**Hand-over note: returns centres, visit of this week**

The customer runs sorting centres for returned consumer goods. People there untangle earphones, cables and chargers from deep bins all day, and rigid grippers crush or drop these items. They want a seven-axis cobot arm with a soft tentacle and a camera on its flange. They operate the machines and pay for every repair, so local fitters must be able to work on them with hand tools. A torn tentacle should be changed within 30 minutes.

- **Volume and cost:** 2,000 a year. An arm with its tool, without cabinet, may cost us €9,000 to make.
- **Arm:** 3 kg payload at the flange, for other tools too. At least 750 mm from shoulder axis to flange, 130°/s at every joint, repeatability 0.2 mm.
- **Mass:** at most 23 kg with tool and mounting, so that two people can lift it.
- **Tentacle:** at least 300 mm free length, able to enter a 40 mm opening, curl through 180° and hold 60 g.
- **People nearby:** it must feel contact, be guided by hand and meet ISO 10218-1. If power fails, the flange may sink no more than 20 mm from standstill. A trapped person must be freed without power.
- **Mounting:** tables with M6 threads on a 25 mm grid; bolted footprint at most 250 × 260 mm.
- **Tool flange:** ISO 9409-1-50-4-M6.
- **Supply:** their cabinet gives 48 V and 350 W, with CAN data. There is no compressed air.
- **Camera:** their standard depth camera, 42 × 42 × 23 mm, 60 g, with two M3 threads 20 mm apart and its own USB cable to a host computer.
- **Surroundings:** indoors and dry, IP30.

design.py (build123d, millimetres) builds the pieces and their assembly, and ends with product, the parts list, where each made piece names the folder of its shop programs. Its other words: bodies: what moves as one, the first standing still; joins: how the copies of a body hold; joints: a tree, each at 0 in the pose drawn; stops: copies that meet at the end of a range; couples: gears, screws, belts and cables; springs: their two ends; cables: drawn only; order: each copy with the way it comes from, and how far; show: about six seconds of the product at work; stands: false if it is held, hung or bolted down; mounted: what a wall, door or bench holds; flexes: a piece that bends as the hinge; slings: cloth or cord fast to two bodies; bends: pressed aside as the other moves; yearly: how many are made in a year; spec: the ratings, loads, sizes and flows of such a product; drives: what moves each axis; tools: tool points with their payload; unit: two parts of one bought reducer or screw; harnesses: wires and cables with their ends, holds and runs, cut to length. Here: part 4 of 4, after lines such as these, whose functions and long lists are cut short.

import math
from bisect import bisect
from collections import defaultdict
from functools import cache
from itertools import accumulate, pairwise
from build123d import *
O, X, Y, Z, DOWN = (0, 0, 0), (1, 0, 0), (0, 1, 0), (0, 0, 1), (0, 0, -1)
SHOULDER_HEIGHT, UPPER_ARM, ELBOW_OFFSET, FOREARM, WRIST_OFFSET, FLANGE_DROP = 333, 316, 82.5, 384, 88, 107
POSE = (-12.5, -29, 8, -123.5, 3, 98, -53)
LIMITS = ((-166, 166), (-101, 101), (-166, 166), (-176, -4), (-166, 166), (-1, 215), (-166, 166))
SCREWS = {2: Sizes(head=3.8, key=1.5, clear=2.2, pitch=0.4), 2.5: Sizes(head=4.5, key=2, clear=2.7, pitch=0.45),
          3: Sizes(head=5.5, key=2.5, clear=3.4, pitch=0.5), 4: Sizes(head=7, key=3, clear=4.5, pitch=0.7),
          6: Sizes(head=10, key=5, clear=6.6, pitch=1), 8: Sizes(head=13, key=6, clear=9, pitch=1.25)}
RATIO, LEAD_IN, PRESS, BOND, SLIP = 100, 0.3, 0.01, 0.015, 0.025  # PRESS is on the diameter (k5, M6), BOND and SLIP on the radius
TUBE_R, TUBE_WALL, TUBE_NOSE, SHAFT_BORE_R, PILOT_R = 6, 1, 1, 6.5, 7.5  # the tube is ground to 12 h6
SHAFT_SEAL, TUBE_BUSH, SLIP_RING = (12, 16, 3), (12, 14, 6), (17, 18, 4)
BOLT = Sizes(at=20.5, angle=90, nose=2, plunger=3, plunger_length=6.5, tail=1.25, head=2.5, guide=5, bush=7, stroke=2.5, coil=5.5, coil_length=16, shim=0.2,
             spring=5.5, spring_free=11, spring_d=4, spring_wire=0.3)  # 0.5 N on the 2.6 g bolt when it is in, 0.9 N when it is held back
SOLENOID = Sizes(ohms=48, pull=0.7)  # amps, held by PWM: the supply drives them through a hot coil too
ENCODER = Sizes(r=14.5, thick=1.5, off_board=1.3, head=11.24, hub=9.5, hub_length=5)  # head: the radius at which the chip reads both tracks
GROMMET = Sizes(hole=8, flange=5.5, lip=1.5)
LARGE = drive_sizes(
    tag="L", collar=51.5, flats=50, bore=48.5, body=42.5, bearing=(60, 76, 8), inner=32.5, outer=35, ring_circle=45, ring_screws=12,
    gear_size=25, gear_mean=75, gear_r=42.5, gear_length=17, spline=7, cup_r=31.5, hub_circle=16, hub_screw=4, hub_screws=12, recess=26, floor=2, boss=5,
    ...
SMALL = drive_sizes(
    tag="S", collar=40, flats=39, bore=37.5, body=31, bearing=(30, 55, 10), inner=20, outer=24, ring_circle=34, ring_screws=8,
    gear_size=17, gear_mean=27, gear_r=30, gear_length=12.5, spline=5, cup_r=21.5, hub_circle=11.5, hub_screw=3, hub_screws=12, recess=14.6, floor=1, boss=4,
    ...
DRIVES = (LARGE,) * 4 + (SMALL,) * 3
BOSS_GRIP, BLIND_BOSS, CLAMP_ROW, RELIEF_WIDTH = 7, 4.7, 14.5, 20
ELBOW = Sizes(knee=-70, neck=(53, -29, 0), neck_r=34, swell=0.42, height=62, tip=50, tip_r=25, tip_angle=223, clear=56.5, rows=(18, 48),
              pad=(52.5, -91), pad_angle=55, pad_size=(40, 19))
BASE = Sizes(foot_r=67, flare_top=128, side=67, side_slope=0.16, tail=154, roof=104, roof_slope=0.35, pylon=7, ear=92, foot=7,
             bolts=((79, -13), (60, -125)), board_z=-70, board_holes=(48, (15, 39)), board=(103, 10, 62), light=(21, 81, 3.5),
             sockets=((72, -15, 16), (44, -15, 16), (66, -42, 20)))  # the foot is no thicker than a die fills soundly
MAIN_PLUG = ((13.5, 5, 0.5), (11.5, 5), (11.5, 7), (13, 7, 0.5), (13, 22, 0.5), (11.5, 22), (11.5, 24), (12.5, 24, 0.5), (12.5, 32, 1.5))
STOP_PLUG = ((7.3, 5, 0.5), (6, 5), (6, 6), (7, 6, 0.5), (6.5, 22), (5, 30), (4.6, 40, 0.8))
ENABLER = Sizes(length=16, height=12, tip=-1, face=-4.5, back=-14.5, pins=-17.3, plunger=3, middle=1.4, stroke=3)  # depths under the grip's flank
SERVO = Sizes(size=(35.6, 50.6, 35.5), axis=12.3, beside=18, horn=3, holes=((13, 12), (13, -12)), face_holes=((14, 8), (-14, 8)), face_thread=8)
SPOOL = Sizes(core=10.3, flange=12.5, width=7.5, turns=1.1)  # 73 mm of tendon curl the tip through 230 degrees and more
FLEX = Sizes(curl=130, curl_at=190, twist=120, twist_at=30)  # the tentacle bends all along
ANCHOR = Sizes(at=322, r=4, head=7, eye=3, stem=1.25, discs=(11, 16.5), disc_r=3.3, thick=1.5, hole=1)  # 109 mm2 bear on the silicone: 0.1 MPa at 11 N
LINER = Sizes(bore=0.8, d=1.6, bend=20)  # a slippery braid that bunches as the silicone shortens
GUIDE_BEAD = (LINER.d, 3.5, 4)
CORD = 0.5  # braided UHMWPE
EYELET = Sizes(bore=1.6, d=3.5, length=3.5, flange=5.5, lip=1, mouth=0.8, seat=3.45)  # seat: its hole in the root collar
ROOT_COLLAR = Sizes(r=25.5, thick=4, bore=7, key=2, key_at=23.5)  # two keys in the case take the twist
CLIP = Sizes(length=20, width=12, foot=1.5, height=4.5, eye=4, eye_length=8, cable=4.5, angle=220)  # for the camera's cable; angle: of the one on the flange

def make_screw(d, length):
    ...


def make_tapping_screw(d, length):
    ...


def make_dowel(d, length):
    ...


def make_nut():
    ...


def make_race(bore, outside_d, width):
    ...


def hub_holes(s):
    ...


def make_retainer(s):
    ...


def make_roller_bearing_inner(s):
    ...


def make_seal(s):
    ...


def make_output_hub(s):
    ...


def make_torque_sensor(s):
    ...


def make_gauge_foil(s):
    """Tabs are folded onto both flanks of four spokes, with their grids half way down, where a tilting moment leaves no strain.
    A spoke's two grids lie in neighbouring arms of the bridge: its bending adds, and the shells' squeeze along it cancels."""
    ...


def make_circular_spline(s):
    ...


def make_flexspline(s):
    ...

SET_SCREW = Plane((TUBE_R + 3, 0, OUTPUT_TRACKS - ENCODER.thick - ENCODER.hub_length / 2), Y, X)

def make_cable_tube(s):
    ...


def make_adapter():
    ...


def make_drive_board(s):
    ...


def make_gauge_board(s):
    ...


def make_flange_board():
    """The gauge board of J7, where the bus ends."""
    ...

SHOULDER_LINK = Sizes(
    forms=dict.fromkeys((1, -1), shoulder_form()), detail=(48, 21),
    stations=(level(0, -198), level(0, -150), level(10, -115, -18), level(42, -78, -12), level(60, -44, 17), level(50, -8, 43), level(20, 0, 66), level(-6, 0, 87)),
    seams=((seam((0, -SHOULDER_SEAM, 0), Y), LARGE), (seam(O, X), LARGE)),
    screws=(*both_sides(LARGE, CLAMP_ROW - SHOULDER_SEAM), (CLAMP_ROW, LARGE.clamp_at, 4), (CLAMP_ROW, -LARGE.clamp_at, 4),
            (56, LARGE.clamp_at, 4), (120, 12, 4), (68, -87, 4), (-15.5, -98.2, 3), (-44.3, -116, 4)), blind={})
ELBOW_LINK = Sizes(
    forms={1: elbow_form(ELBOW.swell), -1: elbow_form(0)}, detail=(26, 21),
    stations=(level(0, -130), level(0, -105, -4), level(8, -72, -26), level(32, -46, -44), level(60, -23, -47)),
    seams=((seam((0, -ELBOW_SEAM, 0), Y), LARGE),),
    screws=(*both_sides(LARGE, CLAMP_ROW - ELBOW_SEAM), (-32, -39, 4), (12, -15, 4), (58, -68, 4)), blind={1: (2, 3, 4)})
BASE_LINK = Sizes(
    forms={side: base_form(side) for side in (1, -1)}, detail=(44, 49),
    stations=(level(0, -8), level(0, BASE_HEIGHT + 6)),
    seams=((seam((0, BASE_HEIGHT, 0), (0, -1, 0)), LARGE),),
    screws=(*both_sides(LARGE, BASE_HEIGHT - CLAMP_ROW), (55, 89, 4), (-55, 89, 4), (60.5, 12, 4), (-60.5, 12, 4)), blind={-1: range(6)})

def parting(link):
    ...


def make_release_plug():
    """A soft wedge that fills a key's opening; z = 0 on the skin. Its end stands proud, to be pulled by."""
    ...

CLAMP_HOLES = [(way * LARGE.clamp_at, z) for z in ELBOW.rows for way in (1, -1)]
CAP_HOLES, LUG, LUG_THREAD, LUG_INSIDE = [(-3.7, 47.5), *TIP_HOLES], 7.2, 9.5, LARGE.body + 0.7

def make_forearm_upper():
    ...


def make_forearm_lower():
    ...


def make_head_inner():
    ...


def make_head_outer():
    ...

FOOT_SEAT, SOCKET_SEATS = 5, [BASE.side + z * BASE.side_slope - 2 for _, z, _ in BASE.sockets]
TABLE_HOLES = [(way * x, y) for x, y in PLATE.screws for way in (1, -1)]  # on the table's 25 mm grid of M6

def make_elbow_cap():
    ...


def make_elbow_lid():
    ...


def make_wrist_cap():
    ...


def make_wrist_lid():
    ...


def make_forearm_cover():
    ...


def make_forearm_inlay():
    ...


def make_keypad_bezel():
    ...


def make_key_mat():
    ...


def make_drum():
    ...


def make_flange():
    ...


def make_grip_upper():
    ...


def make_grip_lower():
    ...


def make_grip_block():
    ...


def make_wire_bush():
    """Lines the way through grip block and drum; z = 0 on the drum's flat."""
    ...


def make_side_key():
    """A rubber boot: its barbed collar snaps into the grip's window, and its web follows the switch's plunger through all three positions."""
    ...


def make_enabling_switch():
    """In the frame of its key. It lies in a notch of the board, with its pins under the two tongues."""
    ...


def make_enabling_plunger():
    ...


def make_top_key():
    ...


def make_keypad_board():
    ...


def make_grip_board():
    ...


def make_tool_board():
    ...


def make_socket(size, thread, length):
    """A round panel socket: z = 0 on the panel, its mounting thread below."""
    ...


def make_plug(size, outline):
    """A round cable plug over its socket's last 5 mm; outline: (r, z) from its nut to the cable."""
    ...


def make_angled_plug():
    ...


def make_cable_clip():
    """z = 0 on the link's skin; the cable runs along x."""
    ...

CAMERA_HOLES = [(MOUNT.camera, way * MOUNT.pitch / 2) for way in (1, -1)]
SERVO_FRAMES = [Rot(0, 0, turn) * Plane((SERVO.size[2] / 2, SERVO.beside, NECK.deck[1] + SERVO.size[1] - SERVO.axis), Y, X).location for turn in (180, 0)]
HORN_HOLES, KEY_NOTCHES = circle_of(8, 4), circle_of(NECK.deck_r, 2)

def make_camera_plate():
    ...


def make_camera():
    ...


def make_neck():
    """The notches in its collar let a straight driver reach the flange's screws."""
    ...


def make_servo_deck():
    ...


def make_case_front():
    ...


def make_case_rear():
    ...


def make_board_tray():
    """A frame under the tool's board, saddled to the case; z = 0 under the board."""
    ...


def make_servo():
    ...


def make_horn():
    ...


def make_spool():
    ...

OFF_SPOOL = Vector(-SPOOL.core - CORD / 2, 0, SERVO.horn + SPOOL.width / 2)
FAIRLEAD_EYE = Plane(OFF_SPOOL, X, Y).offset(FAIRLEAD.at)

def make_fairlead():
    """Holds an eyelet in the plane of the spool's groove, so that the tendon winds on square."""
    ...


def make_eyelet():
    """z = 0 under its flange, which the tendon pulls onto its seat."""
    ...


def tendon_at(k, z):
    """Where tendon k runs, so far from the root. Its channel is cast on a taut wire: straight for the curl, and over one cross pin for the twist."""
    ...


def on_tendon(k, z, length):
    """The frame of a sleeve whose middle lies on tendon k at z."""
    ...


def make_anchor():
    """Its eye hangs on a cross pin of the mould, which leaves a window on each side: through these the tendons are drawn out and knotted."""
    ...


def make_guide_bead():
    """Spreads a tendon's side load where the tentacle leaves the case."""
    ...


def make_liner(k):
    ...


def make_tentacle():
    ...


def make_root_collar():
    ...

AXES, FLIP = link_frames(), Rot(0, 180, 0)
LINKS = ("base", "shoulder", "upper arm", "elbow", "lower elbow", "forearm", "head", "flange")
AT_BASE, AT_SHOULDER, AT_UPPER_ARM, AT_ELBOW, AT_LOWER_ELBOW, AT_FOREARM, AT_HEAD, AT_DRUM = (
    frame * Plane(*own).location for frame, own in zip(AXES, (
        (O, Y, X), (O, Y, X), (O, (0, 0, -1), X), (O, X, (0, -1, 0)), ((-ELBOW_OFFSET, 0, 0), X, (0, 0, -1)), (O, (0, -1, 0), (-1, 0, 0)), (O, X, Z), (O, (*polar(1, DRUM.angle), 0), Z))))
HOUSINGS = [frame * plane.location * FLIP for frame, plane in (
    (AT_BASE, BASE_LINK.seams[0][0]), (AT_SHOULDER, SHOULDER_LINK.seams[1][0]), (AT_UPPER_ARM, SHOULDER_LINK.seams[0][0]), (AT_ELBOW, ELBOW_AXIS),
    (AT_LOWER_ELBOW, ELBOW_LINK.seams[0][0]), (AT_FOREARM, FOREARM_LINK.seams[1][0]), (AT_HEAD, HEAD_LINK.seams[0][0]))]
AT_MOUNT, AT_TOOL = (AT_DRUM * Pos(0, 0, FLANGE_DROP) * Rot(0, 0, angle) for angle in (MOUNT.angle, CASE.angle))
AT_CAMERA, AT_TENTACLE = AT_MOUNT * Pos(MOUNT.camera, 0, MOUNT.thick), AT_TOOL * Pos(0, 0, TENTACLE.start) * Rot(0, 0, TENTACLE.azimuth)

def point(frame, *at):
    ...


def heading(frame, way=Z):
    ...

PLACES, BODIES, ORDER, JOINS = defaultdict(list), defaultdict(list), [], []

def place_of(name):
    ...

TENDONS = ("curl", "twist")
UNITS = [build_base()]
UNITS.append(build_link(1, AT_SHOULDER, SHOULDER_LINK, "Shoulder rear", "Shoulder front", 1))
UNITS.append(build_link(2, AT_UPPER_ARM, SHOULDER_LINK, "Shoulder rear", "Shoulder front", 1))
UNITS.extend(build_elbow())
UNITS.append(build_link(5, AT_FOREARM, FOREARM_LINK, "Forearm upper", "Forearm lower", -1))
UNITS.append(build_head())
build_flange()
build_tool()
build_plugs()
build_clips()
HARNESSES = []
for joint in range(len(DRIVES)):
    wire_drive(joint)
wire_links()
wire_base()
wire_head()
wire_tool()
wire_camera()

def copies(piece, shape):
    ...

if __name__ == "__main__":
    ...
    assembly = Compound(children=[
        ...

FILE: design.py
        *copies("Roller bearing inner S", make_roller_bearing_inner(SMALL)),  # Roller bearing inner S
        *copies("Retainer S", make_retainer(SMALL)),  # Retainer S
        *copies("Seal S", make_seal(SMALL)),  # Seal S
        *copies("Output hub S", make_output_hub(SMALL)),  # Output hub S
        *copies("Flexspline S", make_flexspline(SMALL)),  # Flexspline S
        *copies("Torque sensor S", make_torque_sensor(SMALL)),  # Torque sensor S
        *copies("Cable tube S", make_cable_tube(SMALL)),  # Cable tube S
        *copies("Circular spline S", make_circular_spline(SMALL)),  # Circular spline S
        *copies("Drive board S", make_drive_board(SMALL)),  # Drive board S
        *copies("Gauge foil S", make_gauge_foil(SMALL)),  # Gauge foil S
        *copies("Gauge board S", make_gauge_board(SMALL)),  # Gauge board S
        *copies("Flange board", make_flange_board()),  # Flange board
        *copies("Dowel 3x8", make_dowel(3, 8)),  # Dowel 3x8
        *copies("Adapter", make_adapter()),  # Adapter
        *copies("Elbow cap", make_elbow_cap()),  # Elbow cap
        *copies("Elbow lid", make_elbow_lid()),  # Elbow lid
        *copies("Forearm upper", make_forearm_upper()),  # Forearm upper
        *copies("Forearm lower", make_forearm_lower()),  # Forearm lower
        *copies("Forearm cover", make_forearm_cover()),  # Forearm cover
        *copies("Forearm inlay", make_forearm_inlay()),  # Forearm inlay
        *copies("Head inner", make_head_inner()),  # Head inner
        *copies("Head outer", make_head_outer()),  # Head outer
        *copies("Wrist cap", make_wrist_cap()),  # Wrist cap
        *copies("Wrist lid", make_wrist_lid()),  # Wrist lid
        *copies("Keypad bezel", make_keypad_bezel()),  # Keypad bezel
        *copies("Key mat", make_key_mat()),  # Key mat
        *copies("Keypad board", make_keypad_board()),  # Keypad board
        *copies("Drum", make_drum()),  # Drum
        *copies("Tool socket", make_socket(8, 8, 8)),  # Tool socket
        *copies("Grip block", make_grip_block()),  # Grip block
        *copies("Wire bush", make_wire_bush()),  # Wire bush
        *copies("Grip upper", make_grip_upper()),  # Grip upper
        *copies("Top key", make_top_key()),  # Top key
        *copies("Grip board", make_grip_board()),  # Grip board
        *copies("Enabling switch", make_enabling_switch()),  # Enabling switch
        *copies("Enabling plunger", make_enabling_plunger()),  # Enabling plunger
        *copies("Grip lower", make_grip_lower()),  # Grip lower
        *copies("Side key", make_side_key()),  # Side key
        *copies("Flange", make_flange()),  # Flange
        *copies("Dowel", make_race(0, 6, 16)),  # Dowel
        *copies("Camera plate", make_camera_plate()),  # Camera plate
        *copies("Camera", make_camera()),  # Camera
        *copies("Neck", make_neck()),  # Neck
        *copies("Servo deck", make_servo_deck()),  # Servo deck
        *copies("Servo", make_servo()),  # Servo
        *copies("Servo horn", make_horn()),  # Servo horn
        *copies("Fairlead", make_fairlead()),  # Fairlead
        *copies("Eyelet", make_eyelet()),  # Eyelet
        *copies("Spool", make_spool()),  # Spool
        *copies("Anchor", make_anchor()),  # Anchor
        *copies("Guide bead", make_guide_bead()),  # Guide bead
        *copies("Curl liner", make_liner(0)),  # Curl liner
        *copies("Twist liner", make_liner(1)),  # Twist liner
        *copies("Tentacle", make_tentacle()),  # Tentacle
        *copies("Root collar", make_root_collar()),  # Root collar
        *copies("Case front", make_case_front()),  # Case front
        *copies("Board tray", make_board_tray()),  # Board tray
        *copies("Tool board", make_tool_board()),  # Tool board
        *copies("Case rear", make_case_rear()),  # Case rear
        *copies("Nut M3", make_nut()),  # Nut M3
        *copies("Main plug", make_plug(23, MAIN_PLUG)),  # Main plug
        *copies("Stop plug", make_plug(12, STOP_PLUG)),  # Stop plug
        *copies("Tool plug", make_angled_plug()),  # Tool plug
        *copies("Release plug", make_release_plug()),  # Release plug
        *copies("Cable clip", make_cable_clip()),  # Cable clip
        *copies("Screw M6x20", make_screw(6, 20)),  # Screw M6x20
        *copies("Screw M8x16", make_screw(8, 16)),  # Screw M8x16
        *copies("Tapping screw 2.9x9.5", make_tapping_screw(2.9, 9.5)),  # Tapping screw 2.9x9.5
        *copies("Screw M3x6", make_screw(3, 6)),  # Screw M3x6
        *copies("Screw M3x8", make_screw(3, 8)),  # Screw M3x8
        *copies("Screw M4x20", make_screw(4, 20)),  # Screw M4x20
        *copies("Screw M3x50", make_screw(3, 50)),  # Screw M3x50
        *copies("Screw M2.5x12", make_screw(2.5, 12)),  # Screw M2.5x12
        *copies("Screw M2x6", make_screw(2, 6)),  # Screw M2x6
        *copies("Screw M4x14", make_screw(4, 14)),  # Screw M4x14
        *copies("Screw M2x8", make_screw(2, 8)),  # Screw M2x8
        *copies("Screw M3x20", make_screw(3, 20)),  # Screw M3x20
        *copies("Screw M2.5x25", make_screw(2.5, 25)),  # Screw M2.5x25
        *copies("Screw M3x14", make_screw(3, 14)),  # Screw M3x14
        *copies("Tapping screw 2.2x6.5", make_tapping_screw(2.2, 6.5)),  # Tapping screw 2.2x6.5
        *copies("Screw M3x16", make_screw(3, 16)),  # Screw M3x16
        *copies("Tapping screw 2.9x19", make_tapping_screw(2.9, 19)),  # Tapping screw 2.9x19
        *copies("Screw M3x40", make_screw(3, 40)),  # Screw M3x40
        *copies("Screw M2x10", make_screw(2, 10)),  # Screw M2x10
        *copies("Screw M2.5x8", make_screw(2.5, 8)),  # Screw M2.5x8
        *copies("Tapping screw 2.2x16", make_tapping_screw(2.2, 16)),  # Tapping screw 2.2x16
        *copies("Screw M3x25", make_screw(3, 25)),  # Screw M3x25
    ])

WHITE, DARK, BLACK, TENTACLE_RED = "#e6e7e5 paint", "#2b2e31 plastic", "#101013 plastic", "#43262a rubber"


def made(material, finish, *names):
    return {name: {"folder": name.lower().replace(" ", "_"), "material": material, "finish": finish} for name in names}


def bought(name, material, finish, grams, *threads):
    return {"bought": name, "material": material, "finish": finish, "grams": grams} | ({"threads": list(threads)} if threads else {})


def thread(d, start, end, male=False, pitch=None):
    return {"male": male, "d": d, "pitch": pitch or SCREWS[d].pitch, "from": list(start), "to": list(end)}


def axial(d, pitch, z0, z1, male):
    return thread(d, (0, 0, z0), (0, 0, z1), male, pitch)


def drive_pieces(s, grams):
    tagged = lambda *names: [f"{name} {s.tag}" for name in names]
    gear = f"strain wave reducer, short cup component set, size {s.gear_size}, {RATIO}:1, {s.gear_mean} N m mean, {s.peak} N m repeated peak"
    motor = f"of frameless brushless servo motor {2 * s.motor_r:g} x {s.stack_length}, 48 V, {s.motor_torque} N m, {s.amps} A, {RATIO * s.speed // 6} rpm, twice that torque for seconds"
    rollers = "crossed roller bearing {} x {} x {}, sealed".format(*s.bearing)
    units = [bought(gear, "steel", "steel", grams[0]),
             bought(gear, "steel", "steel", grams[1], *(thread(s.hub_screw, (*p, s.cup), (*p, s.cup - s.boss)) for p in hub_holes(s))),
             bought(gear, "steel", "steel", grams[2]), bought(f"stator {motor}", "steel", "copper", grams[3]), bought(f"rotor {motor}", "steel", "steel", grams[4]),
             bought(rollers, "steel", "steel", grams[5]), bought(rollers, "steel", "steel", grams[6]),
             bought(f"rotary lip seal {2 * s.inner:g} x {2 * s.outer + 1:g} x 2, NBR, made to order", "rubber NBR", "black rubber", 1),
             bought("strain gauge foil, full bridge 1 kohm of eight grids, on both flanks of four spokes, on a glass-epoxy carrier, with leads", "FR4", "#b8762a plastic", 1.5),
             bought("tolerance ring {} x {} x {}".format(*SLIP_RING) + f", slips at {s.slip} N m", "spring steel", "steel", 0.4) | {"flexible": True},
             bought(f"slit strain relief grommet for an {GROMMET.hole} mm hole, bore {s.grommet}", "rubber EPDM", "black rubber", 0.4)]
    return (dict(zip(tagged("Circular spline", "Flexspline", "Wave generator", "Stator", "Rotor", "Roller bearing outer", "Roller bearing inner", "Seal", "Gauge foil", "Tolerance ring", "Grommet"), units))
            | made("aluminium 6061-T6", "aluminium", *tagged("Motor housing", "End shield")) | made("stainless steel 304", "stainless steel", *tagged("Cable tube"))
            | made("alloy steel 42CrMo4", "steel", *tagged("Gear housing", "Torque sensor", "Output hub", "Rotor shaft", "Retainer"))
            | made("FR4", "green plastic", *tagged("Drive board", "Gauge board")))


SERVO_NAME = "smart servo actuator MX-28 with foot frame, 12 V 1.4 A, 193:1, 2.5 N m stall"
ENABLER_NAME = (f"three-position enabling switch, IEC 60947-5-8, sprung back, 60 V 0.1 A: two contacts off-on-off that stay open on the way back, 4 N at {ENABLER.middle} mm; "
                f"one monitor contact that is forced open, 17 N at {ENABLER.stroke} mm")
PIECES = (
    made("aluminium A380", WHITE, "Base body", "Base front", "Shoulder front", "Shoulder rear", "Elbow body", "Elbow cover", "Forearm upper", "Forearm lower", "Head inner", "Head outer")
    | made("aluminium 6063-T6", WHITE, "Elbow clamp") | made("aluminium 6061-T6", "aluminium", "Table plate", "Adapter", "Drum", "Flange", "Grip block")
    | made("PC-ABS", DARK, "Elbow cap", "Wrist cap", "Forearm cover", "Keypad bezel")
    | made("PC-ABS", "#deded8 plastic", "Elbow lid", "Wrist lid", "Forearm inlay", "Grip upper", "Grip lower")
    | made("silicone", "#1c1e22 rubber", "Key mat", "Side key", "Top key", "Release plug") | made("silicone", TENTACLE_RED, "Tentacle")
    | made("PC-ABS", BLACK, "Case front", "Case rear", "Board tray") | made("aluminium 6061-T6", "#101013 paint", "Neck")
    | made("aluminium 6061-T6", "aluminium", "Spool", "Servo deck", "Anchor") | made("acetal (POM)", BLACK, "Root collar") | made("aluminium 6061-T6", "#a4a6a4 paint", "Camera plate")
    | made("alloy steel 42CrMo4", "steel", "Brake star") | made("case-hardening steel 16MnCr5", "steel", "Brake bolt") | made("spring steel", "steel", "Brake spring")
    | made("aluminium 5052-H32", "aluminium", "Cable bridge") | made("stainless steel 304", "stainless steel", "Fairlead")
    | made("FR4", "green plastic", "Base board", "Flange board", "Keypad board", "Grip board") | made("FR4", "black plastic", "Tool board")
    | drive_pieces(LARGE, (95, 50, 95, 245, 115, 48, 42)) | drive_pieces(SMALL, (45, 17, 38, 68, 20, 72, 43))
    | {name: {"bought": f"ISO4762 {name.split()[-1]}", "finish": "zinc steel"} for name in PLACES if name.startswith("Screw")}
    | {name: {"bought": f"TAPPING {name.split()[-1]}"} for name in PLACES if name.startswith("Tapping")}
    | {f"{end} bearing {race}": {"bought": f"BEARING {number}"} for end, number in (("Front", 6804), ("Rear", 6803)) for race in ("outer", "inner")}
    | {f"{tendon.title()} liner": bought(f"hollow braided UHMWPE cord {LINER.bore} x {LINER.d}, cut to {ANCHOR.at}", "polyethylene cord", TENTACLE_RED, 0.4) for tendon in TENDONS}
    | {"Washer M8": {"bought": "ISO7089 M8"}, "Nut M3": {"bought": "ISO4032 M3"}, "Dowel": {"bought": "ISO2338 6x16"},
       "Dowel 3x8": {"bought": "ISO2338 3x8"}, "Set screw": {"bought": "ISO4026 M3x3"},
       "Guide bead": bought("ceramic line guide bead {} x {} x {}".format(*GUIDE_BEAD), "ceramic", "white plastic", 0.1),
       "Eyelet": bought(f"flanged ceramic line guide eyelet {EYELET.bore} x {EYELET.d} x {EYELET.length + EYELET.lip}, polished", "ceramic", "white plastic", 0.2),
       "Cable clip": bought(f"latching cable clip for {CLIP.cable} mm, on acrylic foam tape {CLIP.length} x {CLIP.width}", "PA6", "#e6e7e5 plastic", 0.8),
       "Shaft seal": bought("rotary lip seal {} x {} x {}, FKM".format(*SHAFT_SEAL), "rubber FKM", "black rubber", 0.4),
       "Tube bush": bought("dry plain bearing bush {} x {} x {}, filled PTFE".format(*TUBE_BUSH), "PTFE", "grey plastic", 0.5),
       "Guide bush": bought(f"hardened guide bush {2 * BOLT.nose} x {BOLT.bush} x {BOLT.guide}", "steel", "steel", 1),
       "Residual shim": bought("shim washer 4.3 x 5.9 x 0.2", "brass", "brass", 0.02),
       "Bridge spacer": bought("board spacer 5 x 2.7 x 10", "brass", "brass", 1.2),
       "Wire bush": bought("flanged insulating bush 7 x 6 x 17", "PA6", "white plastic", 0.2),
       "Spacer": bought("board spacer 5 x 2.7 x 5", "brass", "brass", 0.6),
       "Solenoid": bought(f"tubular solenoid coil with bored pole 11 x 16, 48 V, {SOLENOID.ohms} ohm, 1 N at 2.7 mm on a {SOLENOID.pull} A pulse, 1 W hold", "steel", "steel", 8),
       "Motor magnet": bought("nonius encoder ring magnet, 32 and 31 pole pairs, on a steel hub 29 x 17", "steel", "dark grey plastic", 6),
       "Output magnet": bought("nonius encoder ring magnet, 32 and 31 pole pairs, on a steel hub 29 x 12", "steel", "dark grey plastic", 11,
                               thread(3, *((r, 0, SET_SCREW.origin.Z) for r in (ENCODER.hub, TUBE_R)))),
       "Enabling switch": bought(ENABLER_NAME, "PBT-GF30", "black plastic", 4), "Enabling plunger": bought(ENABLER_NAME, "acetal (POM)", "black plastic", 0.2),
       "Light bar": bought("RGB LED status light bar, opal, common anode, 60 x 6 x 3.5, 12 V 0.5 W", "acrylic", "#f2f4f4 plastic", 2),
       "Main socket": bought("M23 panel socket, 6 poles, 20 A, M20x1.5 mount", "brass", "nickel", 45, axial(20, 1.5, 0, -6, True), axial(23, 1, 16, 8, True)),
       "Stop socket": bought("M12 panel socket, 8 poles, M16x1.5 mount", "brass", "nickel", 15, axial(16, 1.5, 0, -6, True), axial(12, 1, 14, 7, True)),
       "Enable socket": bought("M12 panel socket, female, 4 poles, M16x1.5 mount", "brass", "nickel", 15, axial(16, 1.5, 0, -6, True)),
       "Tool socket": bought("M8 panel socket, 4 poles, 3 A", "brass", "nickel", 5, axial(8, 1, 0, -6, True), axial(8, 1, 8, 3, True)),
       "Main plug": bought("M23 cable plug, 6 poles, 20 A", "brass", "nickel", 95, axial(23, 1, -5, 0, False)),
       "Stop plug": bought("M12 moulded cable plug, 8 poles", "TPU", "black plastic", 12, axial(12, 1, -5, 0, False)),
       "Tool plug": bought("M8 moulded angled plug, 4 poles", "TPU", "black plastic", 5, axial(8, 1, -5, 0, False)),
       "Camera": bought("depth camera D405, 42 x 42 x 23, USB 5 V 1.6 W", "aluminium", "aluminium", 60, *(thread(3, (0, y, 0), (0, y, 4.5)) for _, y in CAMERA_HOLES)),
       "Servo": bought(SERVO_NAME, "PA6-GF30", "black plastic", 70, *(thread(2.5, (*p, 0), (*p, -SERVO.face_thread)) for p in SERVO.face_holes), *(
           thread(2.5, *((x, SERVO.axis - SERVO.size[1] + depth, z - SERVO.size[2] / 2) for depth in (0, 7))) for x, z in SERVO.holes)),
       "Servo horn": bought(SERVO_NAME, "aluminium", "aluminium", 5, *(thread(2, (*p, SERVO.horn), (*p, 0.3)) for p in HORN_HOLES))})
for casting, link, side, others in (
        ("Base body", BASE_LINK, -1, [thread(d, (x, y, z), (x - 4, y, z), pitch=1.5) for (y, z, d), x in zip(BASE.sockets, SOCKET_SEATS)]),
        ("Shoulder rear", SHOULDER_LINK, -1, []),
        ("Elbow body", ELBOW_LINK, 1, [*(thread(3, *((ELBOW_OFFSET + x, y, ELBOW.height - depth) for depth in (0, 6.5))) for x, y in CAP_HOLES),
                                       *(thread(4, *((ELBOW_OFFSET - depth, y, z) for depth in (0, BOSS_GRIP))) for y, z in CLAMP_HOLES)])):
    PIECES[casting]["threads"] = others + [thread(d, (x, y, parting(link)), (x, y, side * BOSS_GRIP)) for x, y, d in link.screws]
NAMES = [f"J{k + 1}" for k in range(7)]
SPOOL_TRAVEL = 360 * SPOOL.turns

def tendon_cord(k):
    at = AT_TOOL * SERVO_FRAMES[k]
    leaves = [[f"{TENDONS[k]} spool", point(at, OFF_SPOOL), heading(AT_TOOL)], ["flange", point(at * FAIRLEAD_EYE.location, 0, 0, EYELET.lip), heading(AT_TOOL)]]
    way = (("flange", -ROOT_COLLAR.thick - EYELET.lip), ("flange", 0), ("tentacle middle", FLEX.twist_at), ("tentacle middle", FLEX.curl_at - 20), ("tentacle tip", FLEX.curl_at + 20), ("tentacle tip", ANCHOR.at))
    return {"d": CORD, "finish": TENTACLE_RED, "through": [*leaves, *(
        [body, point(AT_TENTACLE, tendon_at(k, z)), heading(AT_TENTACLE * on_tendon(k, z, 0))] for body, z in way)]}


product = {
    "name": "Seven-axis cobot arm with soft tentacle",
    "yearly": 2000,
    "pieces": PIECES,
    "bodies": dict(BODIES),
    "joins": JOINS,  # each pair of half shells also clamps the collars that it shuts in
    "joints": [
        *({"name": name, "type": "hinge", "on": LINKS[k], "moves": LINKS[k + 1], "at": point(HOUSINGS[k], 0, 0, DRIVES[k].race + 4), "axis": heading(AXES[k + 1]),
           "range": [limit - POSE[k] for limit in LIMITS[k]]} for k, name in enumerate(NAMES)),
        *({"name": f"{name} rotor", "type": "hinge", "on": LINKS[k], "moves": f"{name} rotor", "at": point(HOUSINGS[k], 0, 0, DRIVES[k].hub + 3), "axis": heading(AXES[k + 1])}
          for k, name in enumerate(NAMES)),
        *({"name": f"{name} brake", "type": "slide", "on": LINKS[k], "moves": f"{name} bolt", "at": point(place_of(UNITS[k].bolt), 0, 0, -2), "axis": heading(HOUSINGS[k]),
           "range": [0, BOLT.stroke]} for k, name in enumerate(NAMES)),
        *({"name": f"enabling key {k}", "type": "slide", "on": "flange", "moves": f"plunger {k}", "at": point(at, 0, 0, ENABLER.face - 1), "axis": heading(at, DOWN),
           "range": [0, ENABLER.stroke]} for k, at in enumerate(PLACES["Enabling switch"], 1)),
        *({"name": f"{tendon} spool", "type": "hinge", "on": "flange", "moves": f"{tendon} spool", "at": point(AT_TOOL * frame, O), "axis": heading(AT_TOOL * frame),
           "range": [0, SPOOL_TRAVEL]} for tendon, frame in zip(TENDONS, SERVO_FRAMES)),
        {"name": "twist", "type": "hinge", "on": "flange", "moves": "tentacle middle", "at": point(AT_TENTACLE, 0, 0, FLEX.twist_at), "axis": heading(AT_TENTACLE, DOWN),
         "range": [0, FLEX.twist], "flexes": "Tentacle-1"},
        {"name": "curl", "type": "hinge", "on": "tentacle middle", "moves": "tentacle tip", "at": point(AT_TENTACLE, 0, 0, FLEX.curl_at), "axis": heading(AT_TENTACLE, Y),
         "range": [0, FLEX.curl], "flexes": "Tentacle-1"}],
    "slings": [[f"{tendon.title()} liner-1", "tentacle middle", "tentacle tip"] for tendon in TENDONS],
    "stops": [{"joint": f"{name} brake", "at": at, "between": [c.bolt, other]} for name, c in zip(NAMES, UNITS) for at, other in ((0, c.shim), (BOLT.stroke, c.guide))],
    "bends": [[f"Side key-{k}", f"Enabling plunger-{k}"] for k in (1, 2)],
    "springs": [{"copy": c.spring, "from": [link, point(place_of(c.spring), O)], "to": [f"{name} bolt", point(place_of(c.spring), 0, 0, BOLT.spring)]} for name, link, c in zip(NAMES, LINKS, UNITS)],
    "couples": [*({"follows": f"{name} rotor", "drive": name, "ratio": -RATIO, "between": [c.cam, c.flexspline], "unit": True} for name, c in zip(NAMES, UNITS)),
                # The servos run to position, and the soft tentacle is the spring in each tendon: half of the travel bends it and half shortens it.
                # The whole stroke takes 9 N, 11 N with 75 g in the hook, and 21 N (0.27 N m with the eyelets' friction) if the tentacle is held straight.
                *({"follows": tendon, "drive": f"{tendon} spool", "ratio": turn / SPOOL_TRAVEL, "cable": True} for tendon, turn in zip(TENDONS, (FLEX.curl, FLEX.twist)))],
    "drives": [
        *({"joint": name, "by": [c.stator, c.rotor], "rated": s.torque, "peak": s.peak, "speed": s.speed, "brake": True} for name, c, s in zip(NAMES, UNITS, DRIVES)),
        *({"joint": f"{tendon} spool", "by": [f"Servo-{k}", f"Servo horn-{k}"], "rated": 0.5, "peak": 2.5, "speed": 330} for k, tendon in enumerate(TENDONS, 1))],
    "tools": [{"on": "Flange-1", "at": point(AT_DRUM, 0, 0, FLANGE_DROP), "payload_kg": 3}],
    # Supply: 48 V from the controller's cabinet, by the M23 socket to the base board. The cabinet limits it to 7.3 A (12.5 A for seconds), and takes the braking energy.
    # +48V: the motors, the brakes' solenoids and the tool. Time-lag fuses, loaded to 61% and 54%: 12 A at the base (two AWG20 and two 6.5 A contacts a pole
    # as far as J4, then AWG18), and 6.3 A behind each small drive (AWG20); 1.25 A at the tool socket. Only a short circuit opens them.
    # STANDBY: 48 V, 0.4 A, fused 1.25 A (AWG28), and not switched: processors, gate drivers, and the light bars, whose three colours the base board switches.
    # Stop: two loops of opposite polarity on the lower M12 socket each hold one of two switches in series in +48V; the base board's processor watches and tests both.
    # Either loop so takes the supply from motors and solenoids. A stop also drops RUN, which is the break input of every bridge and opens a second switch in each solenoid's lead.
    # The drives short their windings, the bolts fall in, and a star that still turns slips on its ring.
    # Enabling device: two channels on the upper M12 socket, one in each stop loop. Only the mode key on the stop button's box bridges them, each with a contact of its own.
    # Grip: two three-position switches in series, on two channels with a converter each. Their monitor contacts form a closed loop: squeezed through, or with a wire off, RUN drops.
    # Bus (+48V, return, CAN FD pair, RUN, STANDBY): base board > drive board > hollow shaft > gauge board > next drive board. It ends in 120 ohms in the cabinet and on the flange board.
    # Each drive board makes 12 V, 5 V and 3.3 V, and serves its motor (6 A or 2 A, twice that for seconds), both encoder rings and its solenoid
    # (0.7 A for 50 ms to pull, 0.14 A to hold; a shunt reads it, and a PTC cuts it off if it stays on).
    # Torque sensor: digitised on the gauge board, which has a return of its own. Keypad: on the J7 drive board. Grip keys: on the flange board.
    # Tool board: 12 V, 2.8 A, with a shunt for each servo. Camera: 5 V and data by its own USB cable, along the outside of the arm to the host computer.
    "cables": [tendon_cord(k) for k in (0, 1)],
    "harnesses": HARNESSES,
    "order": ORDER,
    "show": [
        {"move": {"J1": -30, "J2": 32, "J3": -20, "J4": 28, "J6": 4, "J7": 60}, "seconds": 1.2},
        {"move": {"curl spool": 300, "twist spool": 250, "J6": 16}, "seconds": 2.5},
        {"move": {"J1": 60, "J2": 8, "J3": 25, "J4": 35, "J5": 40, "J6": 30, "J7": 170}, "seconds": 1.6},
        {"move": {"J2": 30, "J4": 28, "J5": 0, "J6": 4, "curl spool": 0, "twist spool": 0}, "seconds": 2.5},
        {"move": dict.fromkeys(NAMES, 0), "seconds": 1.4}],
    "stands": False,
    "mounted": ["Table plate-1", *(f"Screw M6x20-{k + 1}" for k in range(len(TABLE_HOLES)))],
    "spec": {"grams": 20600, "volts": 48, "watts": 350, "ip": 30, "mates": [["Flange-1", "PCD 50"]]},
}
